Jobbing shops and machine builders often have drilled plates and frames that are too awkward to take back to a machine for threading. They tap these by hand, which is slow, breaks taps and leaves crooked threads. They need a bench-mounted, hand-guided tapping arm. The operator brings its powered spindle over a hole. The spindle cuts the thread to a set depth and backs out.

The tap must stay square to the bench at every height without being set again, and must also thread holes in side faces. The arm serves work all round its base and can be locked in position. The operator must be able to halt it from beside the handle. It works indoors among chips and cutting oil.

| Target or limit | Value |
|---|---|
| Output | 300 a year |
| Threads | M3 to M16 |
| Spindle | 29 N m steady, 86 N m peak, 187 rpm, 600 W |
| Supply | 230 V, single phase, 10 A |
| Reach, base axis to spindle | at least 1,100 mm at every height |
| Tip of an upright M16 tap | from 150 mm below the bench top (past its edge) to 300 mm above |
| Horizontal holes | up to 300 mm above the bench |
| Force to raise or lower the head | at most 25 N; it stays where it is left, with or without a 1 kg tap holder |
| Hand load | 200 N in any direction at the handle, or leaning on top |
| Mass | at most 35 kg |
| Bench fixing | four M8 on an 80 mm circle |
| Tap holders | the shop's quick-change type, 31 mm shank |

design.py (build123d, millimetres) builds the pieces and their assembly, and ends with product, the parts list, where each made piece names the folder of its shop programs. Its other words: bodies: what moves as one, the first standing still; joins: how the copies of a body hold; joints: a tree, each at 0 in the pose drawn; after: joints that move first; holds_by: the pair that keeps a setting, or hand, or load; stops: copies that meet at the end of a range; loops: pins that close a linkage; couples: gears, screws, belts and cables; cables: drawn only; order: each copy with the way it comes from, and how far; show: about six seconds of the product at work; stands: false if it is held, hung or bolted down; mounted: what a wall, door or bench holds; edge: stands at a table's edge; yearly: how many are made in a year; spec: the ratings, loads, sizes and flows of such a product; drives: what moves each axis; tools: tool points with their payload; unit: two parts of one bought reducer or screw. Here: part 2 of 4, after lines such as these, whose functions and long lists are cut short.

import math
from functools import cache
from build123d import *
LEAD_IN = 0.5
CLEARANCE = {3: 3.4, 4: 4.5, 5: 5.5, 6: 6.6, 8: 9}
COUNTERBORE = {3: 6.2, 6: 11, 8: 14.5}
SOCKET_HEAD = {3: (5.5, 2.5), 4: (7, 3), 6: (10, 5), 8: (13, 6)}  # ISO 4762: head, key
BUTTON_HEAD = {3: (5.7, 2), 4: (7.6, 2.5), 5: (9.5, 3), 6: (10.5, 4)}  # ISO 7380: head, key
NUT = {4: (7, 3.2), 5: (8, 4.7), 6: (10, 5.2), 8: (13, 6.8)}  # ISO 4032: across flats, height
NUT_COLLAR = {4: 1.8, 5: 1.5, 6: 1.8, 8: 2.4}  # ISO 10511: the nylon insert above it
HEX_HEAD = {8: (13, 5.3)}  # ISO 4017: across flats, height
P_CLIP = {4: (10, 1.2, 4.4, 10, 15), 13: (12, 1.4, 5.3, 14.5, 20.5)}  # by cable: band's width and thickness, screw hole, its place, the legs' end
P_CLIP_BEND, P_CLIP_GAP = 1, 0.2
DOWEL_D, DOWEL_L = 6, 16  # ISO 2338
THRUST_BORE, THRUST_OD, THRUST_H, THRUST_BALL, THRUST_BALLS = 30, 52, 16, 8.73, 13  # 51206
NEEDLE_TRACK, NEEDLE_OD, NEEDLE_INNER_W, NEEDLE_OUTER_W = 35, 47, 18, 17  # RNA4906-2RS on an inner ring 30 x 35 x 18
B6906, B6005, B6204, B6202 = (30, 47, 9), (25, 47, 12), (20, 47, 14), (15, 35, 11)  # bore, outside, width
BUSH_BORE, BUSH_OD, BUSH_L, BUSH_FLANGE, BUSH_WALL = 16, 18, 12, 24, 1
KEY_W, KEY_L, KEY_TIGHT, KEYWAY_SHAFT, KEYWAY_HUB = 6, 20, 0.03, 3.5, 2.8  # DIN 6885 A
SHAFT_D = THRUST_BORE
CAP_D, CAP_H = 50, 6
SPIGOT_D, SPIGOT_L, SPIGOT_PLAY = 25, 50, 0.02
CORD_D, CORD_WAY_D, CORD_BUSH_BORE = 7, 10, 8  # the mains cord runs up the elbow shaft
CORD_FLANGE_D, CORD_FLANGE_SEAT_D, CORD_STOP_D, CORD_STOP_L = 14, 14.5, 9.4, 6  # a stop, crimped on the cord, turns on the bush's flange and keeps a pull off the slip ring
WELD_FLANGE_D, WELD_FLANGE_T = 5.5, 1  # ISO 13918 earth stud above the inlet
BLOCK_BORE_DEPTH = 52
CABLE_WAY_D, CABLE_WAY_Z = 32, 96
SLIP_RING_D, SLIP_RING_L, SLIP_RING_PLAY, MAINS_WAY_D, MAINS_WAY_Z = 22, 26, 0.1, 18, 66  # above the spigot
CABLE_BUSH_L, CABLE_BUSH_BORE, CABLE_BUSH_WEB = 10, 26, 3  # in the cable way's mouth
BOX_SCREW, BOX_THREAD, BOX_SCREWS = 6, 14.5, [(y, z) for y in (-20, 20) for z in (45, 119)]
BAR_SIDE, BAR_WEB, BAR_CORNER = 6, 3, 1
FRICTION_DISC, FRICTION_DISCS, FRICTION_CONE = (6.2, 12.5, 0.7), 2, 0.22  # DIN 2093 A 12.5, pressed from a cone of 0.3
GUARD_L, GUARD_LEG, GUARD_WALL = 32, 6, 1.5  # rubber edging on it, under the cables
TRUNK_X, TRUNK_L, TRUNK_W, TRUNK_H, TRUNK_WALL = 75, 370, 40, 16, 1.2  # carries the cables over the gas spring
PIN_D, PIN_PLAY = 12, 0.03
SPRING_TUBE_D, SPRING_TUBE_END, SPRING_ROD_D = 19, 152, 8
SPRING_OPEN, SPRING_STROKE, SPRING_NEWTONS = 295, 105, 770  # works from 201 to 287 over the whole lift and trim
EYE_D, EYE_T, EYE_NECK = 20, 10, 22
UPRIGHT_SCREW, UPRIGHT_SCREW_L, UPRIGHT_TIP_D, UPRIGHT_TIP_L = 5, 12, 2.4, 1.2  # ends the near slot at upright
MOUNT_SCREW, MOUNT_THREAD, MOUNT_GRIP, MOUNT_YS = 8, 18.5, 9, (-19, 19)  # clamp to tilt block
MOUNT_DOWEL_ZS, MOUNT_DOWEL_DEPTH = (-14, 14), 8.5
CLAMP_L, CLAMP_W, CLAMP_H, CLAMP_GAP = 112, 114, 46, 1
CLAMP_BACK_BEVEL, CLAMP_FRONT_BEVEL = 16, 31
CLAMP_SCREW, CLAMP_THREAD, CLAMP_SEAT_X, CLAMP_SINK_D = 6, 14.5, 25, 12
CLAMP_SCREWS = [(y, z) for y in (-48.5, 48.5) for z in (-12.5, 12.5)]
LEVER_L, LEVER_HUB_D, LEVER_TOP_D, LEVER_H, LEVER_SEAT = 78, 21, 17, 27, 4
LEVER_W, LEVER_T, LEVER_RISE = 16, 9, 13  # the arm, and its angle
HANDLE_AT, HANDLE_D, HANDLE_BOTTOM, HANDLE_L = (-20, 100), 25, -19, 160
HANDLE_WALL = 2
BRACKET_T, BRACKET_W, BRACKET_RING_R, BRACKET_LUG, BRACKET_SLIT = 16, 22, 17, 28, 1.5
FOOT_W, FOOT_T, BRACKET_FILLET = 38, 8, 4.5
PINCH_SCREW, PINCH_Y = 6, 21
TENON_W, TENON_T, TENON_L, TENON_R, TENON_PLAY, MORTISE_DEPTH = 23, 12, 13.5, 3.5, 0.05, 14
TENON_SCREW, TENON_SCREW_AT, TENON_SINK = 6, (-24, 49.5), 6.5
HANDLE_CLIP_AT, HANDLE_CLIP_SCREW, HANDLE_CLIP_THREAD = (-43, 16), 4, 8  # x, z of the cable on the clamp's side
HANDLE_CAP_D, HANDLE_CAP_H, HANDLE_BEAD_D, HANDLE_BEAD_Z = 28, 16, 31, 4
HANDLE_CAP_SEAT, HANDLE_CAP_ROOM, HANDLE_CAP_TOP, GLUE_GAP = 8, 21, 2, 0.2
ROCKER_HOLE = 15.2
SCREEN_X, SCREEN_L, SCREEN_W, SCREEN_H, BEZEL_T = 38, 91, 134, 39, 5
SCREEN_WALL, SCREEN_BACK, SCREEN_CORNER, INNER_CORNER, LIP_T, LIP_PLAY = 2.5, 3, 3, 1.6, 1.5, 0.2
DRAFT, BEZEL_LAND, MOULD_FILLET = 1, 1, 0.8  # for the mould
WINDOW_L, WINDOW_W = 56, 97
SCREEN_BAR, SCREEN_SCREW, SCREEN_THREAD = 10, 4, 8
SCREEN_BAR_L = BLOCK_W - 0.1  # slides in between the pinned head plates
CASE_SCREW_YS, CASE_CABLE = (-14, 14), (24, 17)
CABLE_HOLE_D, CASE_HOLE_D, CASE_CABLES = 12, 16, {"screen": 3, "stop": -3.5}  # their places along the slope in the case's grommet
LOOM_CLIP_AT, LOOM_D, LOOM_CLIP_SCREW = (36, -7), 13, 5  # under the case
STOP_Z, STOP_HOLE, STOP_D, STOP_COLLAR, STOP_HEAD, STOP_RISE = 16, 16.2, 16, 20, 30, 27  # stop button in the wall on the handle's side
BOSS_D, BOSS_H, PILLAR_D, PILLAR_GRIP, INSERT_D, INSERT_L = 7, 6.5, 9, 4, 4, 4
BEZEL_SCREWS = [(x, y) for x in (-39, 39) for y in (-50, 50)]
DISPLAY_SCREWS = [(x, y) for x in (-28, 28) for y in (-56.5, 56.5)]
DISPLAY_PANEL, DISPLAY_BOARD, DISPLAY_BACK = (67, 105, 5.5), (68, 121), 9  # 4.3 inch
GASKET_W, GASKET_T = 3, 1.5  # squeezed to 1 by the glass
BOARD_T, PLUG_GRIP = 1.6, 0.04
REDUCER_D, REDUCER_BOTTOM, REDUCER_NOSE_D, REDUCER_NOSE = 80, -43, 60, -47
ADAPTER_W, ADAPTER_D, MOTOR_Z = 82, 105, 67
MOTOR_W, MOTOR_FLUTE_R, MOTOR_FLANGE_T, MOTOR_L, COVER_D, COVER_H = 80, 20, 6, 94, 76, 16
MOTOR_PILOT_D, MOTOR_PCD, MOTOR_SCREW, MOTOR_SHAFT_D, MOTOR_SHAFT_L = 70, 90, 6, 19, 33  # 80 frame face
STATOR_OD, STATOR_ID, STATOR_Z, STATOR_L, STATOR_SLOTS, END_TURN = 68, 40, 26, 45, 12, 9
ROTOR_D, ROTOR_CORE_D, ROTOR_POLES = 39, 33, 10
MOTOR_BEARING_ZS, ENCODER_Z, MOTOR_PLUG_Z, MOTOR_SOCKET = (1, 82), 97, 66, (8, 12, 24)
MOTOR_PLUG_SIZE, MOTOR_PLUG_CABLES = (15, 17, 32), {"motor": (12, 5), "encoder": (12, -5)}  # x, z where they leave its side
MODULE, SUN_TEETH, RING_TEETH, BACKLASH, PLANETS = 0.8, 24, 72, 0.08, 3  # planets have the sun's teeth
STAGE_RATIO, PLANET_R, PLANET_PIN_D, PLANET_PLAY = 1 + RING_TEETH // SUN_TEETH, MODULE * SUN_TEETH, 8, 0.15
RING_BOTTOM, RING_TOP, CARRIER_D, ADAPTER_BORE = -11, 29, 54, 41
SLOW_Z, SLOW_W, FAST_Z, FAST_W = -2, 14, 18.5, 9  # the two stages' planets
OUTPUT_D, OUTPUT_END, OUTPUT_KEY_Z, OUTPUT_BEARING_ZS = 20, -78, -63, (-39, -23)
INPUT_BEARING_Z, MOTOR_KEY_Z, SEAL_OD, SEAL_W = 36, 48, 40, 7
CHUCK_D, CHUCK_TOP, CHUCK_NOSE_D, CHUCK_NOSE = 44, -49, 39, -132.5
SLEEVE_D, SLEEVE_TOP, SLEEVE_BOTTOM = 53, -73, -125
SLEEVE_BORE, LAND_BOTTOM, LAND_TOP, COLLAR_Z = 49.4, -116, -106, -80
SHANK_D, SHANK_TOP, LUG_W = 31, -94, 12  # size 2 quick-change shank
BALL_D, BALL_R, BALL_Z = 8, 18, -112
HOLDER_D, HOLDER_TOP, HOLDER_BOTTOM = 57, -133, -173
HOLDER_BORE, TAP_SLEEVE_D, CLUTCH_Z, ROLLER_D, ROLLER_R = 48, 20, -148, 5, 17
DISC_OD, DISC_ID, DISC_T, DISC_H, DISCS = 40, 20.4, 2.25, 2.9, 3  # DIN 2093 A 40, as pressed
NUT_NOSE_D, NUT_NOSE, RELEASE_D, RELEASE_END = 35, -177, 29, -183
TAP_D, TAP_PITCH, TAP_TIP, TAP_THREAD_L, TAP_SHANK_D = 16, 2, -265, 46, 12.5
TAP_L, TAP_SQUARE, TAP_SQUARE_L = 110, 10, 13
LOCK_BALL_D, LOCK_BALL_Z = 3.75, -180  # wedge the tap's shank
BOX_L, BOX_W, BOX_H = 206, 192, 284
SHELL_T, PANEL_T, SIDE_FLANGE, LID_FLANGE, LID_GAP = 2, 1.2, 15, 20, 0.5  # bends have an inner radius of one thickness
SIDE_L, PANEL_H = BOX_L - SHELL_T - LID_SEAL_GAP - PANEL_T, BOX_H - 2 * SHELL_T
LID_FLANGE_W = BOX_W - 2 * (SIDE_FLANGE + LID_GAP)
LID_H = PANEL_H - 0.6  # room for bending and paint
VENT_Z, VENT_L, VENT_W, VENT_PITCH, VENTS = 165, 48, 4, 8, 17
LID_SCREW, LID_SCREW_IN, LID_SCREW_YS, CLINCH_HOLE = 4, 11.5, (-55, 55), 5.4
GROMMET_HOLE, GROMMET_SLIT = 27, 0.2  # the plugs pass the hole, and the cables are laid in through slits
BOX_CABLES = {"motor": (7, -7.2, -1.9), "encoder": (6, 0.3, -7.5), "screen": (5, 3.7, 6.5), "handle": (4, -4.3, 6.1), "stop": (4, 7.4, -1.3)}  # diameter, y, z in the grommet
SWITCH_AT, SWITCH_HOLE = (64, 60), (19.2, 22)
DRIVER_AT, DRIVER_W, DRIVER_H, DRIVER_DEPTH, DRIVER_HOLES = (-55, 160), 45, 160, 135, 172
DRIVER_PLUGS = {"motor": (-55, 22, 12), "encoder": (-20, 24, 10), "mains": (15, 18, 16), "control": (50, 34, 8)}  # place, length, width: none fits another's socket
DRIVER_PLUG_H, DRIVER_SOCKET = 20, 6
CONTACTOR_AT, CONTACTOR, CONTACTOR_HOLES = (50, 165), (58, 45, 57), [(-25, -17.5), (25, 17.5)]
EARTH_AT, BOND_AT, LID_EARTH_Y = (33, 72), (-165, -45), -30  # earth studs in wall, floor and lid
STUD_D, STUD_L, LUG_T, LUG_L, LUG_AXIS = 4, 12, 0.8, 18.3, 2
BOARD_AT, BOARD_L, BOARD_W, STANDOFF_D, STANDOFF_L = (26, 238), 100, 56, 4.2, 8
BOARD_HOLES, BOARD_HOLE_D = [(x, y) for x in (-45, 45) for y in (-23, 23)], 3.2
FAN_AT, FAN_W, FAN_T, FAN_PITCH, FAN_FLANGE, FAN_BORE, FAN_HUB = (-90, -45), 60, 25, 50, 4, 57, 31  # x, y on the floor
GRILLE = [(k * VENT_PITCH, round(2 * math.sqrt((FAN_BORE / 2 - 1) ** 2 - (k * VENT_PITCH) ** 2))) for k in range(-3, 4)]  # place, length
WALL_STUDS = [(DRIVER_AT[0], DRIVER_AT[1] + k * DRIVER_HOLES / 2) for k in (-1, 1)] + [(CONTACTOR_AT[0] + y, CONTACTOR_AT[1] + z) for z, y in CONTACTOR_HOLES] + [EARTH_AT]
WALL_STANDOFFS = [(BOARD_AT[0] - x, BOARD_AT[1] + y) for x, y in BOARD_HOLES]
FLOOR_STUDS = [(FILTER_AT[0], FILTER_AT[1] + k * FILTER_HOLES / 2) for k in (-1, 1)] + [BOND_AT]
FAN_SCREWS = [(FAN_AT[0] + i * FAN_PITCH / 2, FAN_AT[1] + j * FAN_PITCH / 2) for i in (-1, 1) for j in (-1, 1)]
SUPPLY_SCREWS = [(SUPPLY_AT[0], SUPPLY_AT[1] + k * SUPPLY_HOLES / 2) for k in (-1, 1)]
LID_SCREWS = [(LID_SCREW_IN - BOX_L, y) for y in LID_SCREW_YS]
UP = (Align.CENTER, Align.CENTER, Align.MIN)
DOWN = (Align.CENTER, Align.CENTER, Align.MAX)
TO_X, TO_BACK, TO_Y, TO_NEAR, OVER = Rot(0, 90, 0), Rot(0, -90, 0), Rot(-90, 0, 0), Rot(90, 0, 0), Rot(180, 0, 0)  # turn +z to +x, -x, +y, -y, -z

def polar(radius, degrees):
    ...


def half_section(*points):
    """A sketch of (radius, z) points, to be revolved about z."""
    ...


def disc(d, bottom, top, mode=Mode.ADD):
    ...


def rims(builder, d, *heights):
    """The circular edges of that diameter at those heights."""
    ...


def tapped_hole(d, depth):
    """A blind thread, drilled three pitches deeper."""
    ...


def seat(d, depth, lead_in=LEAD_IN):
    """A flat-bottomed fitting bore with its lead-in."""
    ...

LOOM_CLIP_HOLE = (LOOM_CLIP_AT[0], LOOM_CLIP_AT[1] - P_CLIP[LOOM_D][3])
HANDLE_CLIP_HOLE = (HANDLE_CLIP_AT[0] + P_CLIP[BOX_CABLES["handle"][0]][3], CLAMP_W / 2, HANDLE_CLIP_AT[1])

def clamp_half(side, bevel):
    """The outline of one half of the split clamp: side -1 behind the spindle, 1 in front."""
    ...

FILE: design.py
def make_clamp_body():
    with BuildPart() as body:
        extrude(clamp_half(-1, CLAMP_BACK_BEVEL), CLAMP_H / 2, both=True)
        with Locations(*[Pos(-CLAMP_GAP / 2, y, z) * TO_X for y, z in CLAMP_SCREWS]):
            tapped_hole(CLAMP_SCREW, CLAMP_THREAD)
        with Locations(*[Pos(0, y, 0) * TO_X for y in MOUNT_YS]):
            CounterBoreHole(CLEARANCE[MOUNT_SCREW] / 2, COUNTERBORE[MOUNT_SCREW] / 2, CLAMP_L / 2 - MOUNT_GRIP)
        with Locations(*[Pos(-CLAMP_L / 2, 0, z) * TO_BACK for z in MOUNT_DOWEL_ZS]):
            seat(DOWEL_D + PIN_PLAY, MOUNT_DOWEL_DEPTH)
        with BuildSketch(Plane.XZ.offset(-CLAMP_W / 2)):  # mortise for the handle's bracket
            with Locations((HANDLE_AT[0], TENON_PLAY / 2)):
                RectangleRounded(TENON_W + TENON_PLAY, TENON_T + TENON_PLAY, TENON_R)
        extrude(amount=MORTISE_DEPTH, mode=Mode.SUBTRACT)
        with Locations(Pos(*HANDLE_CLIP_HOLE) * TO_Y):
            tapped_hole(HANDLE_CLIP_SCREW, HANDLE_CLIP_THREAD)
        with Locations(Pos(*TENON_SCREW_AT, -CLAMP_H / 2) * OVER):
            CounterBoreHole(CLEARANCE[TENON_SCREW] / 2, COUNTERBORE[TENON_SCREW] / 2, TENON_SINK, CLAMP_H / 2)
    return body.part


def make_clamp_cap():
    with BuildPart() as cap:
        extrude(clamp_half(1, CLAMP_FRONT_BEVEL), CLAMP_H / 2, both=True)
        with BuildSketch(Plane.YZ.offset(CLAMP_SEAT_X)):  # notches for the screws' heads, open to the sides
            for y, z in CLAMP_SCREWS:
                SlotCenterPoint((math.copysign(CLAMP_W / 2, y), z), (y, z), CLAMP_SINK_D)
        extrude(amount=CLAMP_L, mode=Mode.SUBTRACT)
        with Locations(*[Pos(CLAMP_SEAT_X, y, z) * TO_X for y, z in CLAMP_SCREWS]):
            Hole(CLEARANCE[CLAMP_SCREW] / 2)
    return cap.part


FOOT_Y = CLAMP_W / 2 - HANDLE_AT[1]


def bracket_outline(stub=0):
    """Round the handle's axis: ring, pinch lug and foot, with a stub beyond it to cut the tenon from."""
    from_foot = (Align.CENTER, Align.MIN)
    with BuildSketch() as outline:
        with Locations((0, FOOT_Y - stub)):
            Rectangle(FOOT_W, FOOT_T + stub, align=from_foot)
        with Locations((0, FOOT_Y)):
            Rectangle(BRACKET_W, BRACKET_LUG - FOOT_Y, align=from_foot)
        Circle(BRACKET_RING_R)
        fillet([v for v in outline.vertices() if abs(abs(v.X) - BRACKET_W / 2) < 1e-3 and v.Y < BRACKET_RING_R], BRACKET_FILLET)
    return outline.sketch


def make_handle_bracket():
    with BuildPart() as bracket:
        extrude(bracket_outline(), BRACKET_T / 2, both=True)
        with BuildSketch(Plane.XZ.offset(-FOOT_Y)):
            RectangleRounded(TENON_W, TENON_T, TENON_R)
        extrude(amount=TENON_L)
        chamfer(bracket.faces().sort_by(Axis.Y)[0].edges(), LEAD_IN)
        with Locations((0, 0, BRACKET_T / 2)):
            seat(HANDLE_D, BRACKET_T)
        Box(BRACKET_SLIT, BRACKET_LUG, BRACKET_T, align=(Align.CENTER, Align.MIN, Align.CENTER), mode=Mode.SUBTRACT)
        with Locations(Pos(0, PINCH_Y, 0) * TO_X):
            Cylinder(CLEARANCE[PINCH_SCREW] / 2, BRACKET_W, mode=Mode.SUBTRACT)
        with Locations((TENON_SCREW_AT[0] - HANDLE_AT[0], TENON_SCREW_AT[1] - HANDLE_AT[1])):
            Cylinder(TENON_SCREW / 2, BRACKET_T, mode=Mode.SUBTRACT)  # tapped
    return bracket.part


def make_handle_tube():
    with BuildPart() as tube:
        disc(HANDLE_D, 0, HANDLE_L)
        disc(HANDLE_D - 2 * HANDLE_WALL, 0, HANDLE_L, Mode.SUBTRACT)
    return tube.part


def make_handle_cap():
    with BuildPart() as cap:
        disc(HANDLE_CAP_D, 0, HANDLE_CAP_H)
        bead = (HANDLE_BEAD_D - HANDLE_CAP_D) / 2
        revolve(half_section((0, HANDLE_BEAD_Z - 2 * bead), (HANDLE_CAP_D / 2, HANDLE_BEAD_Z - 2 * bead), (HANDLE_BEAD_D / 2, HANDLE_BEAD_Z - bead), (HANDLE_BEAD_D / 2, HANDLE_BEAD_Z), (0, HANDLE_BEAD_Z)), Axis.Z)
        chamfer(rims(cap, HANDLE_CAP_D, HANDLE_CAP_H), 2 * LEAD_IN)
        with Locations(OVER):
            seat(HANDLE_D + GLUE_GAP, HANDLE_CAP_SEAT)
        disc(HANDLE_CAP_ROOM, 0, HANDLE_CAP_H - HANDLE_CAP_TOP, Mode.SUBTRACT)
        disc(ROCKER_HOLE, 0, HANDLE_CAP_H, Mode.SUBTRACT)
    return cap.part


def make_screen_bar():
    with BuildPart() as bar:
        Box(SCREEN_BAR, SCREEN_BAR_L, SCREEN_BAR)
        with Locations(Pos(0, -SCREEN_BAR_L / 2, 0) * TO_NEAR, Pos(0, SCREEN_BAR_L / 2, 0) * TO_Y):
            tapped_hole(SCREEN_SCREW, SCREEN_THREAD)
        with Locations(*[(0, y) for y in CASE_SCREW_YS]):
            Cylinder(SCREEN_SCREW / 2, SCREEN_BAR, mode=Mode.SUBTRACT)  # tapped
    return bar.part


def drafted_pin(d, length, mode=Mode.ADD):
    """It stands on z = 0 and has that diameter at its tip."""
    Cone(d / 2 + length * math.tan(math.radians(DRAFT)), d / 2, length, align=UP, mode=mode)


def screen_case_room():
    with BuildPart() as room:
        with BuildSketch(Plane.XY.offset(SCREEN_H)):
            RectangleRounded(SCREEN_L - 2 * SCREEN_WALL, SCREEN_W - 2 * SCREEN_WALL, INNER_CORNER)
        extrude(amount=SCREEN_BACK - SCREEN_H, taper=DRAFT)
        fillet(room.edges().group_by(Axis.Z)[0], MOULD_FILLET)
        with Locations(*BEZEL_SCREWS):  # pillars for the bezel's screws
            drafted_pin(PILLAR_D, SCREEN_H - BOSS_H, Mode.SUBTRACT)
    return room.part


def make_screen_case():
    with BuildPart() as case:
        with BuildSketch(Plane.XY.offset(SCREEN_H)):
            RectangleRounded(SCREEN_L, SCREEN_W, SCREEN_CORNER)
        extrude(amount=-SCREEN_H, taper=DRAFT)
        add(screen_case_room(), mode=Mode.SUBTRACT)
        with Locations(*BEZEL_SCREWS):
            drafted_pin(COUNTERBORE[3], SCREEN_H - BOSS_H - PILLAR_GRIP, Mode.SUBTRACT)
            disc(CLEARANCE[3], 0, SCREEN_H, Mode.SUBTRACT)
        with Locations(*[(0, y, SCREEN_BACK) for y in CASE_SCREW_YS]):
            Hole(CLEARANCE[SCREEN_SCREW] / 2)
        with Locations((*CASE_CABLE, SCREEN_BACK)):
            Hole(CASE_HOLE_D / 2)
        with Locations((*LOOM_CLIP_HOLE, SCREEN_BACK)):
            Hole(CLEARANCE[LOOM_CLIP_SCREW] / 2)
        with Locations(Pos(0, 0, STOP_Z) * TO_Y):
            Cylinder(STOP_HOLE / 2, SCREEN_W, align=UP, mode=Mode.SUBTRACT)
    return case.part


LIP_IN = 2 * (SCREEN_WALL + LIP_PLAY + LIP_T)


def bezel_room():
    """Cores the frame out from below."""
    with BuildPart() as room:
        with BuildSketch():
            RectangleRounded(SCREEN_L - LIP_IN, SCREEN_W - LIP_IN, INNER_CORNER)
            RectangleRounded(WINDOW_L + 2 * SCREEN_BACK, WINDOW_W + 2 * SCREEN_BACK, SCREEN_CORNER, mode=Mode.SUBTRACT)
        extrude(amount=BEZEL_T - SCREEN_WALL, taper=DRAFT)
        fillet(room.edges().group_by(Axis.Z)[-1], MOULD_FILLET)
    return room.part


def make_screen_bezel():
    """z = 0 lies on the case's rim."""
    with BuildPart() as bezel:
        for z, less in ((0, 0), (BEZEL_LAND, 0), (BEZEL_T, 2 * (BEZEL_T - BEZEL_LAND))):
            with BuildSketch(Plane.XY.offset(z)):
                RectangleRounded(SCREEN_L - less, SCREEN_W - less, SCREEN_CORNER)
        loft(ruled=True)
        for z, more in ((0, 0), (BEZEL_LAND, 0), (BEZEL_T, BEZEL_T)):
            with BuildSketch(Plane.XY.offset(z)):
                RectangleRounded(WINDOW_L + more, WINDOW_W + more, SCREEN_CORNER)
        loft(ruled=True, mode=Mode.SUBTRACT)
        with BuildSketch():  # the lip that locates it in the case
            RectangleRounded(SCREEN_L - LIP_IN + 2 * LIP_T, SCREEN_W - LIP_IN + 2 * LIP_T, INNER_CORNER)
            RectangleRounded(SCREEN_L - LIP_IN, SCREEN_W - LIP_IN, INNER_CORNER, mode=Mode.SUBTRACT)
        extrude(amount=-SCREEN_WALL, taper=DRAFT)
        add(bezel_room(), mode=Mode.SUBTRACT)
        with Locations(*BEZEL_SCREWS, *DISPLAY_SCREWS):  # bosses for heat-set inserts
            with Locations(Pos(0, 0, BEZEL_T - SCREEN_WALL) * OVER):
                drafted_pin(BOSS_D, BOSS_H + BEZEL_T - SCREEN_WALL)
            with Locations((0, 0, -BOSS_H)):
                drafted_pin(INSERT_D - 0.2, BOSS_H + BEZEL_T - SCREEN_WALL, Mode.SUBTRACT)
    return bezel.part


# ================================================================ made pieces: driver box
def channel(width, height, t):
    """The section of a sheet bent to a U that stands on its outer face."""
    with BuildSketch() as section:
        with BuildLine():
            FilletPolyline((-width / 2, height), (-width / 2, 0), (width / 2, 0), (width / 2, height), radius=2 * t)
            FilletPolyline((t - width / 2, height), (t - width / 2, t), (width / 2 - t, t), (width / 2 - t, height), radius=t)
            for side in (-1, 1):
                Line((side * width / 2, height), (side * (width / 2 - t), height))
        make_face()
    return section.sketch


def pan(length, width, flange):
    """A panel with four flanges and open corners; its outer face lies on z = 0."""
    with BuildPart() as panel:
        for plane, across, along in ((Plane.XZ, length, width), (Plane.YZ, width, length)):
            with BuildSketch(plane):
                add(channel(across, flange, PANEL_T))
            extrude(amount=along / 2 - 2 * PANEL_T, both=True)
    return panel.part


def make_box_shell():
    """Front wall, floor and roof."""
    with BuildPart() as shell:
        with BuildSketch(Plane((0, 0, BOX_H / 2), x_dir=(0, 0, 1), z_dir=(0, -1, 0))):
            add(channel(BOX_H, BOX_L, SHELL_T))
        extrude(amount=BOX_W / 2, both=True)
        with BuildSketch(Plane.YZ):
            for d, places in SHELL_WALL_HOLES:
                with Locations(*places):
                    Circle(d / 2)
            with Locations(SWITCH_AT):
                Rectangle(SWITCH_HOLE[1], SWITCH_HOLE[0])
        extrude(amount=-SHELL_T, mode=Mode.SUBTRACT)
        with BuildSketch():
            for d, places in SHELL_FLOOR_HOLES:
                with Locations(*places):
                    Circle(d / 2)
            for y, length in GRILLE:
                with Locations((FAN_AT[0], FAN_AT[1] + y)):
                    SlotOverall(length, VENT_W)
        extrude(amount=SHELL_T, mode=Mode.SUBTRACT)
        with Locations(*[(x, y, BOX_H) for x, y in LID_SCREWS]):
            Hole(CLEARANCE[LID_SCREW] / 2, SHELL_T)
    return shell.part


SHELL_WALL_HOLES = [(CLEARANCE[BOX_SCREW], BOX_SCREWS), (GROMMET_HOLE, [(0, CABLE_WAY_Z)]), (CABLE_HOLE_D, [(0, MAINS_WAY_Z)]), (STUD_D, WALL_STUDS), (STANDOFF_D, WALL_STANDOFFS)]
LID_STUD = Pos(-LID_H / 2, -LID_EARTH_Y, LID_SCREW_IN) * TO_X  # in the bottom flange
SHELL_FLOOR_HOLES = [(STUD_D, FLOOR_STUDS), (CLEARANCE[4], FAN_SCREWS + LID_SCREWS), (CLEARANCE[3], SUPPLY_SCREWS)]


@cache
def make_box_side():
    return pan(SIDE_L, PANEL_H, SIDE_FLANGE)


def make_box_lid():
    """x is up, z into the box. Its face overlaps the sides' flanges, and its free edges give the fingers a grip."""
    with BuildPart() as lid:
        with BuildSketch(Plane.XZ):
            add(channel(LID_H, LID_FLANGE, PANEL_T))
        extrude(amount=LID_FLANGE_W / 2, both=True)
        Box(LID_H - 4 * PANEL_T, BOX_W, PANEL_T, align=UP)
        with BuildSketch():
            with Locations((VENT_Z - BOX_H / 2, 0)), GridLocations(0, VENT_PITCH, 1, VENTS):
                SlotOverall(VENT_L, VENT_W)
        extrude(amount=PANEL_T, mode=Mode.SUBTRACT)
        with Locations(*[Pos(0, y, LID_SCREW_IN) * TO_X for y in LID_SCREW_YS]):
            Cylinder(CLINCH_HOLE / 2, LID_H, mode=Mode.SUBTRACT)
        with Locations(LID_STUD):
            Cylinder(STUD_D / 2, PANEL_T, align=UP, mode=Mode.SUBTRACT)
    return lid.part


def make_interface_board():
    with BuildPart() as board:
        Box(BOARD_L, BOARD_W, BOARD_T, align=UP)
        with Locations(*BOARD_HOLES):
            Hole(BOARD_HOLE_D / 2)
    return board.part


# ================================================================ standard parts
def hexagon_socket(key, top, depth):
    with BuildSketch(Plane.XY.offset(top)) as socket:
        RegularPolygon(key / 2, 6, major_radius=False)
    extrude(socket.sketch, -depth, mode=Mode.SUBTRACT)


def shank(d, length):
    tip = min(0.12 * d, 0.6)
    return [(d / 2, tip - length), (d / 2 - tip, -length), (0, -length)]


@cache
def socket_screw(d, length):
    head, key = SOCKET_HEAD[d]
    with BuildPart() as screw:
        revolve(half_section((0, d), (0.45 * head, d), (head / 2, 0.9 * d), (head / 2, 0), (d / 2, 0), *shank(d, length)), Axis.Z)
        hexagon_socket(key, d, 0.55 * d)
    return screw.part


@cache
def button_screw(d, length):
    head, key = BUTTON_HEAD[d]
    with BuildPart() as screw:
        with BuildSketch(Plane.XZ):
            with BuildLine():
                edge = Polyline((head / 2, 0.08 * d), (head / 2, 0), (d / 2, 0), *shank(d, length), (0, 0.55 * d), (0.2 * head, 0.55 * d))
                RadiusArc(edge @ 1, edge @ 0, 0.55 * head)
            make_face()
        revolve(axis=Axis.Z)
        hexagon_socket(key, 0.55 * d, 0.33 * d)
    return screw.part


@cache
def countersunk_screw(d, length):
    with BuildPart() as screw:
        revolve(half_section((0, 0), (1.12 * d, 0), (d / 2, -0.62 * d), *shank(d, length)), Axis.Z)
        hexagon_socket(0.625 * d, 0, 0.44 * d)
    return screw.part


@cache
def set_screw(d, length):
    with BuildPart() as screw:
        revolve(half_section((0, 0), (d / 2, 0), *shank(d, length)), Axis.Z)
        hexagon_socket(d / 2, 0, 0.39 * length)
    return screw.part


def hex_screw(d, length):
    flats, height = HEX_HEAD[d]
    with BuildPart() as screw:
        revolve(half_section((0, 0), (d / 2, 0), *shank(d, length)), Axis.Z)
        with BuildSketch():
            RegularPolygon(flats / 2, 6, major_radius=False)
        extrude(amount=height)
    return screw.part


def make_upright_screw():
    """z = 0 is the end of its brass tip."""
    with BuildPart() as screw:
        with Locations((0, 0, UPRIGHT_SCREW_L)):
            add(set_screw(UPRIGHT_SCREW, UPRIGHT_SCREW_L - UPRIGHT_TIP_L))
        disc(UPRIGHT_TIP_D, 0, UPRIGHT_TIP_L)
    return screw.part


@cache
def nut(d):
    flats, height = NUT[d]
    with BuildPart() as part:
        with BuildSketch():
            RegularPolygon(flats / 2, 6, major_radius=False)
            Circle(d / 2, mode=Mode.SUBTRACT)
        extrude(amount=height)
    return part.part


@cache
def lock_nut(d):
    flats, height = NUT[d]
    with BuildPart() as part:
        add(nut(d))
        revolve(half_section((d / 2, height), (0.47 * flats, height), (0.4 * flats, height + NUT_COLLAR[d]), (d / 2, height + NUT_COLLAR[d])), Axis.Z)
    return part.part


@cache
def ring(bore, outside, height, bottom=0):
    with BuildPart() as part:
        disc(outside, bottom, bottom + height)
        disc(bore, bottom, bottom + height, Mode.SUBTRACT)
    return part.part


@cache
def make_friction_disc_spring():
    bore, outside, t = FRICTION_DISC
    with BuildPart() as spring:
        revolve(half_section((outside / 2, 0), (outside / 2, t), (bore / 2, t + FRICTION_CONE), (bore / 2, FRICTION_CONE)), Axis.Z)
    return spring.part


@cache
def dowel(d, length):
    with BuildPart() as pin:
        disc(d, 0, length)
        chamfer(pin.edges().filter_by(GeomType.CIRCLE), min(0.1 * d, 0.6))
    return pin.part


@cache
def make_clinch_nut():
    with BuildPart() as part:
        disc(7.9, 0, 2)
        disc(CLINCH_HOLE, -0.9, 0)
        disc(LID_SCREW, -0.9, 2, Mode.SUBTRACT)
    return part.part


@cache
def make_stud():
    with BuildPart() as stud:
        disc(STUD_D, 0, STUD_L)
        chamfer(rims(stud, STUD_D, STUD_L), 0.45)
    return stud.part


def make_weld_stud():
    with BuildPart() as stud:
        add(make_stud())
        disc(WELD_FLANGE_D, 0, WELD_FLANGE_T)
    return stud.part


def make_key():
    with BuildPart() as key:
        with BuildSketch():
            SlotOverall(KEY_L, KEY_W)
        extrude(amount=KEY_W)
        chamfer(key.edges().group_by(Axis.Z)[0] + key.edges().group_by(Axis.Z)[-1], 0.3)
    return key.part


@cache
def inner_ring(bore, outside, width):
    return ring(bore, bore + 0.32 * (outside - bore), width)


@cache
def outer_ring(bore, outside, width):
    """With its balls and seals."""
    with BuildPart() as part:
        add(ring(bore + 0.32 * (outside - bore) + 0.2, outside, width))
        with Locations(Pos(0, 0, width), OVER):
            Cylinder((outside - 0.32 * (outside - bore)) / 2, 0.3, align=DOWN, mode=Mode.SUBTRACT)
    return part.part


@cache
def make_needle_inner_ring():
    with BuildPart() as part:
        add(ring(SHAFT_D, NEEDLE_TRACK, NEEDLE_INNER_W))
        chamfer(rims(part, NEEDLE_TRACK, 0, NEEDLE_INNER_W), LEAD_IN)  # leads the seals on
    return part.part


def make_needle_outer_ring():
    """With its needles and seals."""
    return ring(NEEDLE_TRACK + 0.04, NEEDLE_OD, NEEDLE_OUTER_W)


@cache
def thrust_washer(bore, outside):
    with BuildPart() as washer:
        add(ring(bore, outside, (THRUST_H - 0.55 * THRUST_BALL) / 2))
        fillet(washer.edges().filter_by(GeomType.CIRCLE).group_by(Axis.Z)[0], 1)
        with Locations((0, 0, THRUST_H / 2 + 0.02 * THRUST_BALL - 0.02)):
            Torus((THRUST_BORE + THRUST_OD) / 4, 0.52 * THRUST_BALL, mode=Mode.SUBTRACT)
    return washer.part


@cache
def make_thrust_balls():
    track = (THRUST_BORE + THRUST_OD) / 2
    with BuildPart() as balls:
        add(ring(track - 1.16 * THRUST_BALL, track + 1.16 * THRUST_BALL, 0.35 * THRUST_BALL, -0.175 * THRUST_BALL))
        with PolarLocations(track / 2, THRUST_BALLS):
            Sphere(THRUST_BALL / 2)
    return balls.part


@cache
def make_pivot_bush():
    with BuildPart() as bush:
        disc(BUSH_OD, BUSH_WALL - BUSH_L, 0)
        chamfer(rims(bush, BUSH_OD, BUSH_WALL - BUSH_L), 0.3)
        disc(BUSH_FLANGE, 0, BUSH_WALL)
        disc(BUSH_BORE, -BUSH_L, BUSH_WALL, Mode.SUBTRACT)
        fillet(rims(bush, BUSH_BORE, BUSH_WALL), 0.9 * BUSH_WALL)
    return bush.part


@cache
def lever_stud(d, length):
    with BuildPart() as stud:
        revolve(half_section((0, LEVER_H - 0.5), (4, LEVER_H - 0.5), (4, LEVER_H - 4), (2.5, LEVER_H - 4), (2.5, 12), (6.5, 12), (6.5, LEVER_SEAT), (8, LEVER_SEAT), (8, 0), (d / 2, 0), *shank(d, length)), Axis.Z)
        hexagon_socket(3, LEVER_H, 3)
    return stud.part


@cache
def make_lever_handle():
    with BuildPart() as lever:
        with Locations(Pos(0, 0, LEVER_H - LEVER_T / 2 - 1) * Rot(0, -LEVER_RISE, 0)):
            Box(LEVER_L, LEVER_W, LEVER_T, align=(Align.MIN, Align.CENTER, Align.CENTER))
        chamfer(lever.faces().sort_by(Axis.X)[-1].edges(), 1.5)
        with Locations((0, 0, LEVER_SEAT)):
            Cone(LEVER_HUB_D / 2, LEVER_TOP_D / 2, LEVER_H - LEVER_SEAT, align=UP)
        disc(13.1, 0, 12.1, Mode.SUBTRACT)  # toothed seat on the stud
        disc(5.1, 0, LEVER_H, Mode.SUBTRACT)
        disc(8.2, LEVER_H - 4, 2 * LEVER_H, Mode.SUBTRACT)
    return lever.part


def spring_eye():
    with BuildPart() as eye:
        Cylinder(EYE_D / 2, EYE_T, rotation=(90, 0, 0))
        Box(EYE_NECK, EYE_T, 0.6 * EYE_D, align=(Align.MIN, Align.CENTER, Align.CENTER))
        Cylinder(PIN_D / 2 + 0.05, EYE_T, rotation=(90, 0, 0), mode=Mode.SUBTRACT)
    return eye.part


def make_gas_spring_tube():
    with BuildPart() as tube:
        with Locations(TO_X):
            disc(SPRING_TUBE_D, EYE_NECK, SPRING_TUBE_END)
        fillet(tube.edges().filter_by(GeomType.CIRCLE), 1.5)
        with Locations(TO_X):
            disc(SPRING_ROD_D + 0.1, EYE_NECK + 4, SPRING_TUBE_END, Mode.SUBTRACT)
        add(spring_eye())
    return tube.part


def make_gas_spring_rod():
    with BuildPart() as rod:
        with Locations(TO_X):
            disc(SPRING_ROD_D, EYE_NECK, SPRING_OPEN - SPRING_STROKE - EYE_NECK - 4)
        add(spring_eye())
    return rod.part


def slit_ways(hole, ways):
    """Each way is a diameter and its place, across and up, and is slit to the rim."""
    for d, across, up in ways:
        with Locations(Pos(-up, across) * Rot(0, 0, math.degrees(math.atan2(across, -up)))):
            Cylinder(d / 2, hole, mode=Mode.SUBTRACT)
            Box(hole, GROMMET_SLIT, hole, align=(Align.MIN, Align.CENTER, Align.CENTER), mode=Mode.SUBTRACT)


def grommet(hole, panel, *ways):
    """The panel's outer face lies on z = 0."""
    with BuildPart() as part:
        disc(hole + 4, 0, 2)
        fillet(rims(part, hole + 4, 2), 1)
        revolve(half_section((0, 0), (hole / 2, 0), (hole / 2, -panel), (hole / 2 + 0.75, -panel), (hole / 2 - 0.5, -panel - 2), (0, -panel - 2)), Axis.Z)
        slit_ways(hole, ways)
    return part.part


def make_cable_bush():
    """Its mouth lies on z = 0. The web at its inner end keeps fingers and chips from the slip ring's leads."""
    with BuildPart() as bush:
        disc(CABLE_WAY_D + 1, -CABLE_BUSH_L, 0)
        disc(CABLE_BUSH_BORE, CABLE_BUSH_WEB - CABLE_BUSH_L, 0, Mode.SUBTRACT)
        slit_ways(CABLE_WAY_D, BOX_CABLES.values())
    return bush.part


def clip_grip(d):
    """Across a P-clip's two legs."""
    return 2 * P_CLIP[d][1] + P_CLIP_GAP


def p_clip(d):
    """Its lower leg lies on z = 0, the cable runs along y above x = 0, and the screw is at +x."""
    width, t, hole, screw, end = P_CLIP[d]
    loop, bend = (d + t) / 2, P_CLIP_BEND + t / 2
    middle, upper = loop + t / 2, clip_grip(d) - t / 2
    fall = math.degrees(math.asin((middle - upper - bend) / (loop + bend)))
    knee = polar(loop + bend, fall)[0]
    with BuildPart() as band:
        with BuildLine(Plane.XZ) as path:
            Line((end, t / 2), (0, t / 2))
            CenterArc((0, middle), loop, -90, -270 - fall)
            CenterArc((knee, upper + bend), bend, 180 - fall, 90 + fall)
            Line((knee, upper), (end, upper))
        with BuildSketch(Plane((end, 0, t / 2), x_dir=(0, 1, 0), z_dir=(-1, 0, 0))):
            Rectangle(width, t)
        sweep(path=path.line)
        with Locations((screw, 0)):
            Cylinder(hole / 2, 2 * clip_grip(d), mode=Mode.SUBTRACT)
    return band.part


@cache
def make_edge_guard():
    """The web's edge lies on the y axis, and the web runs toward +x."""
    with BuildPart() as guard:
        with BuildSketch(Plane.XZ) as section:
            with Locations((-GUARD_WALL, 0)):
                Rectangle(GUARD_LEG + GUARD_WALL, BAR_WEB + 2 * GUARD_WALL, align=(Align.MIN, Align.CENTER))
            fillet(section.vertices().group_by(Axis.X)[0], GUARD_WALL)
            Rectangle(GUARD_LEG, BAR_WEB, align=(Align.MIN, Align.CENTER), mode=Mode.SUBTRACT)
        extrude(amount=GUARD_L / 2, both=True)
    return guard.part


def make_cable_trunking():
    """With its lid on."""
    with BuildPart() as trunking:
        with BuildSketch(Plane.YZ):
            Rectangle(TRUNK_W, TRUNK_H)
            Rectangle(TRUNK_W - 2 * TRUNK_WALL, TRUNK_H - 2 * TRUNK_WALL, mode=Mode.SUBTRACT)
        extrude(amount=TRUNK_L)
    return trunking.part


def mat(length, width, thickness):
    with BuildPart() as part:
        Box(length, width, thickness, align=UP)
    return part.part

# ================================================================ the bought servo motor: z = 0 is its flange's face
def turned_square():
    with BuildSketch() as square:
        Rectangle(ADAPTER_W, ADAPTER_W)
        Circle(ADAPTER_D / 2, mode=Mode.INTERSECT)
    return square.sketch


FLUTE_FLOOR = MOTOR_W / math.sqrt(2) - MOTOR_FLUTE_R
PLUG_FLUTE = Rot(0, 0, 135)  # the rear flute on the handle's side


def make_motor_frame():
    with BuildPart() as frame:
        with BuildSketch():
            Rectangle(MOTOR_W, MOTOR_W)
            with GridLocations(MOTOR_W, MOTOR_W, 2, 2):
                Circle(MOTOR_FLUTE_R, mode=Mode.SUBTRACT)
        extrude(amount=MOTOR_L)
        extrude(turned_square(), MOTOR_FLANGE_T)
        disc(MOTOR_PILOT_D - 0.04, -3, 0)
        with Locations(PLUG_FLUTE * Pos(FLUTE_FLOOR, 0, MOTOR_PLUG_Z)):
            Box(*MOTOR_SOCKET)  # keyed socket for power and encoder
        with PolarLocations(MOTOR_PCD / 2, 4, 45):
            Cylinder(CLEARANCE[MOTOR_SCREW] / 2, MOTOR_FLANGE_T, align=UP, mode=Mode.SUBTRACT)
        disc(B6204[1] - 6, -3, MOTOR_L, Mode.SUBTRACT)
        disc(B6204[1], MOTOR_BEARING_ZS[0], MOTOR_L, Mode.SUBTRACT)
        disc(STATOR_OD, MOTOR_BEARING_ZS[0] + B6204[2], MOTOR_L, Mode.SUBTRACT)
    return frame.part


def make_motor_shield():
    with BuildPart() as shield:
        add(ring(B6202[1] - 5, STATOR_OD, MOTOR_L - MOTOR_BEARING_ZS[1], MOTOR_BEARING_ZS[1]))
        disc(B6202[1], MOTOR_BEARING_ZS[1], MOTOR_BEARING_ZS[1] + B6202[2], Mode.SUBTRACT)
    return shield.part


def stator_slots(play):
    with BuildSketch(Plane.XY.offset(STATOR_Z)) as slots:
        with PolarLocations(0, STATOR_SLOTS):
            Polygon((STATOR_ID / 2 + 2 + play, play - 3), (STATOR_OD / 2 - 4 - play, play - 5), (STATOR_OD / 2 - 4 - play, 5 - play), (STATOR_ID / 2 + 2 + play, 3 - play), align=None)
    return slots.sketch


def make_motor_stator():
    with BuildPart() as stator:
        add(ring(STATOR_ID, STATOR_OD, STATOR_L, STATOR_Z))
        extrude(stator_slots(0), STATOR_L, mode=Mode.SUBTRACT)
    return stator.part


def make_motor_winding():
    with BuildPart() as winding:
        for z in (STATOR_Z - END_TURN, STATOR_Z + STATOR_L):
            add(ring(STATOR_ID + 3, STATOR_OD - 5, END_TURN, z))
        fillet(winding.edges().group_by(Axis.Z)[0] + winding.edges().group_by(Axis.Z)[-1], 3)
        extrude(stator_slots(0.3), STATOR_L)
    return winding.part


def keyseat(d, z):
    with BuildSketch(Plane((0, d / 2 - KEYWAY_SHAFT, z), x_dir=(0, 0, 1), z_dir=(0, 1, 0))) as pocket:
        SlotOverall(KEY_L, KEY_W - KEY_TIGHT)
    extrude(pocket.sketch, KEY_W, mode=Mode.SUBTRACT)


def keyed_bore(d, bottom, top):
    disc(d, bottom, top, Mode.SUBTRACT)
    with Locations((0, 0, bottom)):
        Box(KEY_W, d / 2 + KEYWAY_HUB, top - bottom, align=(Align.CENTER, Align.MIN, Align.MIN), mode=Mode.SUBTRACT)


def make_motor_shaft():
    with BuildPart() as shaft:
        disc(MOTOR_SHAFT_D, -MOTOR_SHAFT_L, 0)
        chamfer(rims(shaft, MOTOR_SHAFT_D, -MOTOR_SHAFT_L), 1)
        disc(B6204[0], 0, STATOR_Z)
        disc(B6204[0] + 4, MOTOR_BEARING_ZS[0] + B6204[2], STATOR_Z)
        disc(ROTOR_CORE_D, STATOR_Z, STATOR_Z + STATOR_L)
        disc(B6202[0] + 4, STATOR_Z, MOTOR_BEARING_ZS[1])
        disc(B6202[0], STATOR_Z, MOTOR_L + 1)
        disc(8, STATOR_Z, ENCODER_Z + 4)
        keyseat(MOTOR_SHAFT_D, MOTOR_KEY_Z - MOTOR_Z)
    return shaft.part


def make_motor_rotor():
    """The magnets."""
    with BuildPart() as rotor:
        add(ring(ROTOR_CORE_D, ROTOR_D, STATOR_L, STATOR_Z))
        with Locations((0, 0, STATOR_Z)), PolarLocations(ROTOR_D / 2, ROTOR_POLES):
            Box(4, 1, STATOR_L, align=UP, mode=Mode.SUBTRACT)
    return rotor.part


def make_encoder_disc():
    with BuildPart() as wheel:
        disc(16, MOTOR_L + 1, ENCODER_Z + 4)
        disc(42, ENCODER_Z + 1, ENCODER_Z + 2)
        disc(8, MOTOR_L, ENCODER_Z + 4, Mode.SUBTRACT)
    return wheel.part


def make_encoder_board():
    with BuildPart() as board:
        disc(62, ENCODER_Z + 6, ENCODER_Z + 6 + BOARD_T)
        with Locations((0, 0, MOTOR_L)), PolarLocations(27, 3):
            Cylinder(2.5, ENCODER_Z + 6 - MOTOR_L, align=UP)  # posts
        with Locations((-18, 0, ENCODER_Z + 2.5)):
            Box(8, 10, 3.5, align=UP)  # optical reader
    return board.part


def make_encoder_cover():
    with BuildPart() as cover:
        disc(COVER_D - 3, MOTOR_L, MOTOR_L + 0.5)
        disc(COVER_D, MOTOR_L + 0.5, MOTOR_L + COVER_H)
        chamfer(rims(cover, COVER_D, MOTOR_L + COVER_H), 1.5)
        disc(STATOR_OD + 2, MOTOR_L, MOTOR_L + COVER_H - 2, Mode.SUBTRACT)
    return cover.part


def make_motor_plug():
    """Angled plug for both cables; x points out of the flute."""
    with BuildPart() as plug:
        with Locations((2, 0, 0)):
            Box(*MOTOR_PLUG_SIZE, align=(Align.MIN, Align.CENTER, Align.CENTER))
        fillet(plug.faces().sort_by(Axis.X)[-1].edges(), 2)
        Box(MOTOR_SOCKET[0], MOTOR_SOCKET[1] - PLUG_GRIP, MOTOR_SOCKET[2] - PLUG_GRIP, mode=Mode.SUBTRACT)
    return plug.part


# ================================================================ the bought planetary reducer: heights from the clamp's middle
@cache
def gear_outline(teeth, tip, root, thicker):
    """Involute teeth of 20 degrees, one of them on +x."""
    pitch = MODULE * teeth / 2
    base = pitch * math.cos(math.radians(20))

    def involute(r):
        roll = math.acos(min(base / r, 1))
        return math.tan(roll) - roll

    def flank(r, middle, side):
        return polar(r, middle + side * math.degrees((math.pi * MODULE / 2 + thicker) / (2 * pitch) + involute(pitch) - involute(r)))

    with BuildSketch() as outline:
        with BuildLine():
            for k in range(teeth):
                middle = 360 * k / teeth
                for side in (-1, 1):
                    ThreePointArc(flank(root, middle, side), flank(pitch, middle, side), flank(tip, middle, side))
                Line(flank(tip, middle, -1), flank(tip, middle, 1))
                Line(flank(root, middle, 1), flank(root, middle + 360 / teeth, -1))
        make_face()
    return outline.sketch


def pinion(bottom, top):
    pitch = MODULE * SUN_TEETH / 2
    extrude(Pos(0, 0, bottom) * gear_outline(SUN_TEETH, pitch + MODULE, pitch - 1.25 * MODULE, -BACKLASH), top - bottom, dir=(0, 0, 1))


@cache
def planet(width):
    with BuildPart() as wheel:
        pinion(0, width)
        disc(PLANET_PIN_D + 0.05, 0, width, Mode.SUBTRACT)
    return wheel.part


def make_reducer_nose():
    with BuildPart() as nose:
        disc(REDUCER_D, REDUCER_BOTTOM, RING_BOTTOM)
        disc(REDUCER_NOSE_D, REDUCER_NOSE, REDUCER_BOTTOM)
        chamfer(rims(nose, REDUCER_D, REDUCER_BOTTOM), LEAD_IN)
        disc(SEAL_OD, REDUCER_NOSE, RING_BOTTOM, Mode.SUBTRACT)
        for z in OUTPUT_BEARING_ZS:
            disc(B6005[1], z, z + B6005[2], Mode.SUBTRACT)
    return nose.part


def make_ring_gear():
    pitch = MODULE * RING_TEETH / 2
    with BuildPart() as gear:
        disc(REDUCER_D, RING_BOTTOM, CLAMP_H / 2)
        disc(MOTOR_PILOT_D, CLAMP_H / 2, RING_TOP)
        disc(2 * pitch + 3, RING_BOTTOM, SLOW_Z, Mode.SUBTRACT)
        extrude(Rot(0, 0, 180 / RING_TEETH) * gear_outline(RING_TEETH, pitch + 1.25 * MODULE, pitch - 0.9 * MODULE, BACKLASH), RING_TOP, both=True, mode=Mode.SUBTRACT)
    return gear.part


def make_reducer_adapter():
    with BuildPart() as adapter:
        extrude(Pos(0, 0, CLAMP_H / 2) * turned_square(), MOTOR_Z - CLAMP_H / 2)
        disc(MOTOR_PILOT_D, CLAMP_H / 2, RING_TOP, Mode.SUBTRACT)
        disc(ADAPTER_BORE, RING_TOP, MOTOR_Z, Mode.SUBTRACT)
        disc(B6906[1], INPUT_BEARING_Z, MOTOR_Z, Mode.SUBTRACT)
        disc(REDUCER_NOSE_D, INPUT_BEARING_Z + B6906[2], MOTOR_Z, Mode.SUBTRACT)
        with Locations((0, 0, MOTOR_Z)):
            seat(MOTOR_PILOT_D, 4)
            with PolarLocations(MOTOR_PCD / 2, 4, 45):
                tapped_hole(MOTOR_SCREW, 13)
    return adapter.part


def make_input_sun():
    with BuildPart() as sun:
        pinion(FAST_Z, RING_TOP)
        disc(B6906[0], RING_TOP, MOTOR_Z - 5)
        keyed_bore(MOTOR_SHAFT_D, MOTOR_Z - MOTOR_SHAFT_L - 1, MOTOR_Z)
    return sun.part


def planet_cage(bottom, top):
    """Three pins, closed by a ring."""
    with PolarLocations(PLANET_R, PLANETS):
        disc(PLANET_PIN_D, bottom - PLANET_PLAY, top + PLANET_PLAY)
    add(ring(MODULE * SUN_TEETH + 5, CARRIER_D, 0.6, top + PLANET_PLAY))


def make_planet_carrier():
    """First stage's carrier with the second stage's sun."""
    with BuildPart() as carrier:
        disc(CARRIER_D, SLOW_Z + SLOW_W + 1, FAST_Z - PLANET_PLAY)
        pinion(SLOW_Z, SLOW_Z + SLOW_W + 1)
        planet_cage(FAST_Z, FAST_Z + FAST_W)
    return carrier.part


def make_output_shaft():
    with BuildPart() as shaft:
        disc(OUTPUT_D, OUTPUT_END, CHUCK_TOP)
        chamfer(rims(shaft, OUTPUT_D, OUTPUT_END), 1)
        disc(B6005[0], CHUCK_TOP, RING_BOTTOM)
        disc(B6005[0] + 6, RING_BOTTOM, RING_BOTTOM + 1)
        disc(CARRIER_D, RING_BOTTOM + 1, SLOW_Z - PLANET_PLAY)
        planet_cage(SLOW_Z, SLOW_Z + SLOW_W)
        keyseat(OUTPUT_D, OUTPUT_KEY_Z)
    return shaft.part


def make_output_seal():
    r, out = B6005[0] / 2 - 0.4, SEAL_OD / 2 + 0.4
    with BuildPart() as seal:
        revolve(half_section((r + 1.5, 0), (out, 0), (out, SEAL_W), (out - 2, SEAL_W), (out - 2, 2), (r + 2.5, 2), (r + 2.5, SEAL_W - 0.5), (r + 1.5, SEAL_W - 0.5), (r, SEAL_W - 2), (r + 1.5, 2)), Axis.Z)
    return seal.part


# ================================================================ the bought quick-change chuck, clutch holder and tap
def make_chuck_body():
    with BuildPart() as body:
        disc(CHUCK_D, SLEEVE_BOTTOM, CHUCK_TOP)
        disc(CHUCK_NOSE_D, CHUCK_NOSE, SLEEVE_BOTTOM)
        disc(SLEEVE_BORE - 0.2, COLLAR_Z, SLEEVE_TOP - 1)  # the spring's seat
        disc(CHUCK_D + 3, LAND_BOTTOM - 2, LAND_BOTTOM)  # the sleeve's stop ring
        with Locations(Pos(0, 0, CHUCK_NOSE) * OVER):
            seat(SHANK_D, SHANK_TOP + 2 - CHUCK_NOSE)
        with Locations((0, 0, CHUCK_NOSE)):
            Box(CHUCK_D, LUG_W + 0.2, SLEEVE_BOTTOM - CHUCK_NOSE, align=UP, mode=Mode.SUBTRACT)
        keyed_bore(OUTPUT_D, OUTPUT_END - 2, CHUCK_TOP)
        with Locations(Pos(0, 0, OUTPUT_KEY_Z) * TO_Y):
            Cylinder(3, CHUCK_D, align=UP, mode=Mode.SUBTRACT)  # M6 set screw on the key
        with Locations(*[Rot(0, 0, a) * Pos(0, 0, BALL_Z) * TO_X for a in (0, 120, 240)]):
            Cylinder(BALL_D / 2 + 0.02, CHUCK_D, align=UP, mode=Mode.SUBTRACT)
    return body.part


def make_chuck_sleeve():
    with BuildPart() as sleeve:
        add(ring(CHUCK_D + 0.06, SLEEVE_D, SLEEVE_TOP - SLEEVE_BOTTOM, SLEEVE_BOTTOM))
        chamfer(rims(sleeve, SLEEVE_D, SLEEVE_TOP, SLEEVE_BOTTOM), 1.2)
        disc(SLEEVE_BORE, SLEEVE_BOTTOM, LAND_BOTTOM, Mode.SUBTRACT)  # the balls escape here when it is lifted
        disc(SLEEVE_BORE, LAND_TOP, SLEEVE_TOP, Mode.SUBTRACT)
    return sleeve.part


def ball(d):
    with BuildPart() as part:
        Sphere(d / 2)
    return part.part


def make_holder_body():
    with BuildPart() as body:
        disc(HOLDER_D, HOLDER_BOTTOM, HOLDER_TOP)
        chamfer(body.edges().filter_by(GeomType.CIRCLE), 1.5)
        disc(SHANK_D - 0.03, HOLDER_TOP, SHANK_TOP)
        chamfer(rims(body, SHANK_D - 0.03, SHANK_TOP), 2)
        with BuildSketch(Plane.XY.offset(HOLDER_TOP)):  # two drive lugs
            Circle(CHUCK_NOSE_D / 2)
            Rectangle(CHUCK_D, LUG_W, mode=Mode.INTERSECT)
        extrude(amount=SLEEVE_BOTTOM - HOLDER_TOP - 1)
        with Locations((0, 0, BALL_Z)):
            Torus(BALL_R, BALL_D / 2 + 0.02, mode=Mode.SUBTRACT)
        disc(HOLDER_BORE, HOLDER_BOTTOM, CLUTCH_Z + 10, Mode.SUBTRACT)
        disc(TAP_SLEEVE_D + 0.05, HOLDER_BOTTOM, BALL_Z - 8, Mode.SUBTRACT)
    return body.part


ROLLER_PLACES = [Rot(0, 0, a) * Pos(ROLLER_R, 0, CLUTCH_Z) * TO_X for a in (0, 120, 240)]
DISC_TOP = CLUTCH_Z - 6
DISC_BOTTOM = DISC_TOP - DISCS * DISC_H


def roller_pockets():
    with Locations(*ROLLER_PLACES):
        Cylinder(ROLLER_D / 2 + 0.02, 8.2, mode=Mode.SUBTRACT)


def make_roller():
    with BuildPart() as roller:
        Cylinder(ROLLER_D / 2, 8)
    return roller.part


def make_tap_sleeve():
    top = TAP_TIP + TAP_L
    with BuildPart() as sleeve:
        disc(TAP_SLEEVE_D, RELEASE_END, BALL_Z - 9)
        disc(HOLDER_BORE - 2, CLUTCH_Z - 0.5, CLUTCH_Z + 7)
        roller_pockets()
        with Locations(Pos(0, 0, RELEASE_END) * OVER):
            seat(TAP_SHANK_D, top - TAP_SQUARE_L - RELEASE_END)
        with Locations((0, 0, top)):
            Box(TAP_SQUARE + 0.1, TAP_SQUARE + 0.1, TAP_SQUARE_L, align=DOWN, mode=Mode.SUBTRACT)
        with Locations(*[Rot(0, 0, a) * Pos(0, 0, LOCK_BALL_Z) * TO_X for a in (0, 120, 240)]):
            Cylinder(LOCK_BALL_D / 2 + 0.02, TAP_SLEEVE_D, align=UP, mode=Mode.SUBTRACT)
    return sleeve.part


def make_clutch_plate():
    with BuildPart() as plate:
        add(ring(TAP_SLEEVE_D + 0.4, HOLDER_BORE, CLUTCH_Z - 1.5 - DISC_TOP, DISC_TOP))  # splined in the holder
        roller_pockets()
    return plate.part


def make_clutch_springs():
    """Disc springs, stacked in series."""
    rim, bore, cone = DISC_OD / 2, DISC_ID / 2, DISC_H - DISC_T
    section = [(rim - 1, -DISC_H / 2), (rim, -DISC_H / 2), (rim, DISC_H / 2 - cone), (bore + 1, DISC_H / 2), (bore, DISC_H / 2), (bore, cone - DISC_H / 2)]
    with BuildPart() as stack:
        for k in range(DISCS):
            revolve(half_section(*[(r, DISC_TOP - (k + 0.5) * DISC_H + (-1) ** k * z) for r, z in section]), Axis.Z)
    return stack.part


def make_clutch_nut():
    with BuildPart() as part:
        disc(HOLDER_BORE, HOLDER_BOTTOM + 1, DISC_BOTTOM)
        disc(NUT_NOSE_D, NUT_NOSE, DISC_BOTTOM)
        disc(TAP_SLEEVE_D + 0.05, NUT_NOSE, DISC_BOTTOM, Mode.SUBTRACT)
        with Locations((0, 0, HOLDER_BOTTOM)), PolarLocations((HOLDER_BORE + NUT_NOSE_D) / 4, 2):
            Cylinder(2, 5, align=UP, mode=Mode.SUBTRACT)  # for the pin spanner
    return part.part


def make_release_ring():
    with BuildPart() as part:
        disc(RELEASE_D - 2, RELEASE_END, NUT_NOSE - 0.5)
        disc(RELEASE_D, RELEASE_END, RELEASE_END + 2)
        disc(TAP_SLEEVE_D, RELEASE_END, NUT_NOSE, Mode.SUBTRACT)
    return part.part


def make_tap():
    """z = 0 is the tip."""
    root = TAP_D / 2 - 0.6 * TAP_PITCH
    teeth = [point for k in range(TAP_THREAD_L // TAP_PITCH) for point in ((root, k * TAP_PITCH), (min(TAP_D / 2, root + 0.3 * (k + 1)), (k + 0.5) * TAP_PITCH))]
    with BuildPart() as tap:
        revolve(half_section((0, 0), *teeth, (root, TAP_THREAD_L), (TAP_SHANK_D / 2, TAP_THREAD_L + 1), (TAP_SHANK_D / 2, TAP_L), (0, TAP_L)), Axis.Z)
        with PolarLocations(TAP_D / 2 - 0.5, 4, 9):
            Cylinder(3.2, TAP_THREAD_L + 1, align=UP, mode=Mode.SUBTRACT)  # flutes
        with Locations((0, 0, TAP_L)), PolarLocations(TAP_SQUARE, 4):
            Box(TAP_SQUARE, TAP_SQUARE, TAP_SQUARE_L + 1, align=DOWN, mode=Mode.SUBTRACT)
    return tap.part


# ================================================================ bought electrical parts
def barbs(half_width, panel):
    """Two snaps that spring out behind a panel."""
    with BuildSketch(Plane.XZ) as sketch:
        Polygon((half_width - 1, -panel - 0.05), (half_width - 1, -panel - 6), (half_width - 0.3, -panel - 6), (half_width + 0.6, -panel - 0.05), align=None)
        mirror(about=Plane.YZ)
    extrude(sketch.sketch, 2, both=True)


def make_handle_switch():
    with BuildPart() as switch:
        disc(ROCKER_HOLE + 2, 0, 1.5)
        disc(ROCKER_HOLE - 0.3, -14, 0)
        barbs(ROCKER_HOLE / 2, HANDLE_CAP_TOP)
        with BuildSketch(Plane.XZ):
            Polygon((-6, 1.5), (6, 1.5), (6, 2.5), (0, 6), (-6, 2.5), align=None)  # forward and reverse
        extrude(amount=4, both=True)
        with Locations((0, 0, -14)), GridLocations(4, 0, 3, 1):
            Box(0.6, 2.8, 6, align=DOWN)
    return switch.part


def make_handle_plug():
    with BuildPart() as plug:
        disc(HANDLE_D, -1.5, 0)
        disc(HANDLE_D - 2 * HANDLE_WALL + 0.6, 0, 10)
        chamfer(plug.edges().group_by(Axis.Z)[-1], 1)
        disc(BOX_CABLES["handle"][0], -1.5, 10, Mode.SUBTRACT)  # grips the cable
    return plug.part


def make_screen_gasket():
    with BuildPart() as gasket:
        with BuildSketch():
            RectangleRounded(WINDOW_L + 2 * GASKET_W, WINDOW_W + 2 * GASKET_W, SCREEN_CORNER)
            RectangleRounded(WINDOW_L, WINDOW_W, SCREEN_CORNER, mode=Mode.SUBTRACT)
        extrude(amount=-GASKET_T)
    return gasket.part


def make_display():
    """z = 0 is the bezel's underside."""
    with BuildPart() as display:
        with Locations((0, 0, -BOSS_H)):
            Box(*DISPLAY_PANEL, align=UP)
            Box(*DISPLAY_BOARD, BOARD_T, align=DOWN)
            with Locations(*DISPLAY_SCREWS):
                Hole(BOARD_HOLE_D / 2)
            with Locations(CASE_CABLE):
                Box(10, 20, DISPLAY_BACK, align=DOWN)  # keyed socket: 24 V and RS-485
            with Locations((-6, 0)):
                Box(30, 50, 4, align=DOWN)
    return display.part


def make_servo_driver():
    """Stands on its back; x is up."""
    with BuildPart() as driver:
        Box(DRIVER_H, DRIVER_W, DRIVER_DEPTH, align=UP)
        Box(DRIVER_HOLES + 12, DRIVER_W, 3, align=UP)
        with GridLocations(DRIVER_HOLES, 0, 2, 1):
            Hole(CLEARANCE[4] / 2)
        with Locations(*[(0, 7 - DRIVER_W / 2, z) for z in range(12, 100, 9)]):
            Box(DRIVER_H, 14, 6, mode=Mode.SUBTRACT)  # the heat sink's fins
        for x, length, width in DRIVER_PLUGS.values():
            with Locations((x, 0, DRIVER_DEPTH)):
                Box(length - PLUG_GRIP, width - PLUG_GRIP, DRIVER_SOCKET, align=DOWN, mode=Mode.SUBTRACT)
    return driver.part


def driver_plug(name):
    _, length, width = DRIVER_PLUGS[name]
    with BuildPart() as plug:
        Box(length, width, DRIVER_PLUG_H, align=UP)
        chamfer(plug.edges().group_by(Axis.Z)[0], LEAD_IN)
        chamfer(plug.edges().group_by(Axis.Z)[-1].filter_by(Axis.Y), 2)
    return plug.part


def make_cord_bush():
    with BuildPart() as bush:
        disc(CORD_WAY_D, 0, CAP_H)
        disc(CORD_FLANGE_D, 0, BUSH_WALL)
        disc(CORD_BUSH_BORE, 0, CAP_H, Mode.SUBTRACT)
    return bush.part


def make_slip_ring():
    with BuildPart() as capsule:
        disc(SLIP_RING_D, 0, SLIP_RING_L)
        chamfer(rims(capsule, SLIP_RING_D, SLIP_RING_L), 2 * LEAD_IN)
        disc(CORD_BUSH_BORE, SPIGOT_L - BLOCK_BORE_DEPTH, 0)
    return capsule.part


def make_contactor():
    length, width, height = CONTACTOR
    with BuildPart() as contactor:
        Box(length, width, 3, align=UP)
        Box(length - 20, width, height, align=UP)
        Box(length - 6, width - 22, height - 12, align=UP)
        with Locations(*CONTACTOR_HOLES):
            Hole(CLEARANCE[4] / 2)
        with Locations((0, 0, height)), GridLocations(length - 30, 9, 2, 5):
            Cylinder(2.5, 2, mode=Mode.SUBTRACT)  # terminals
    return contactor.part
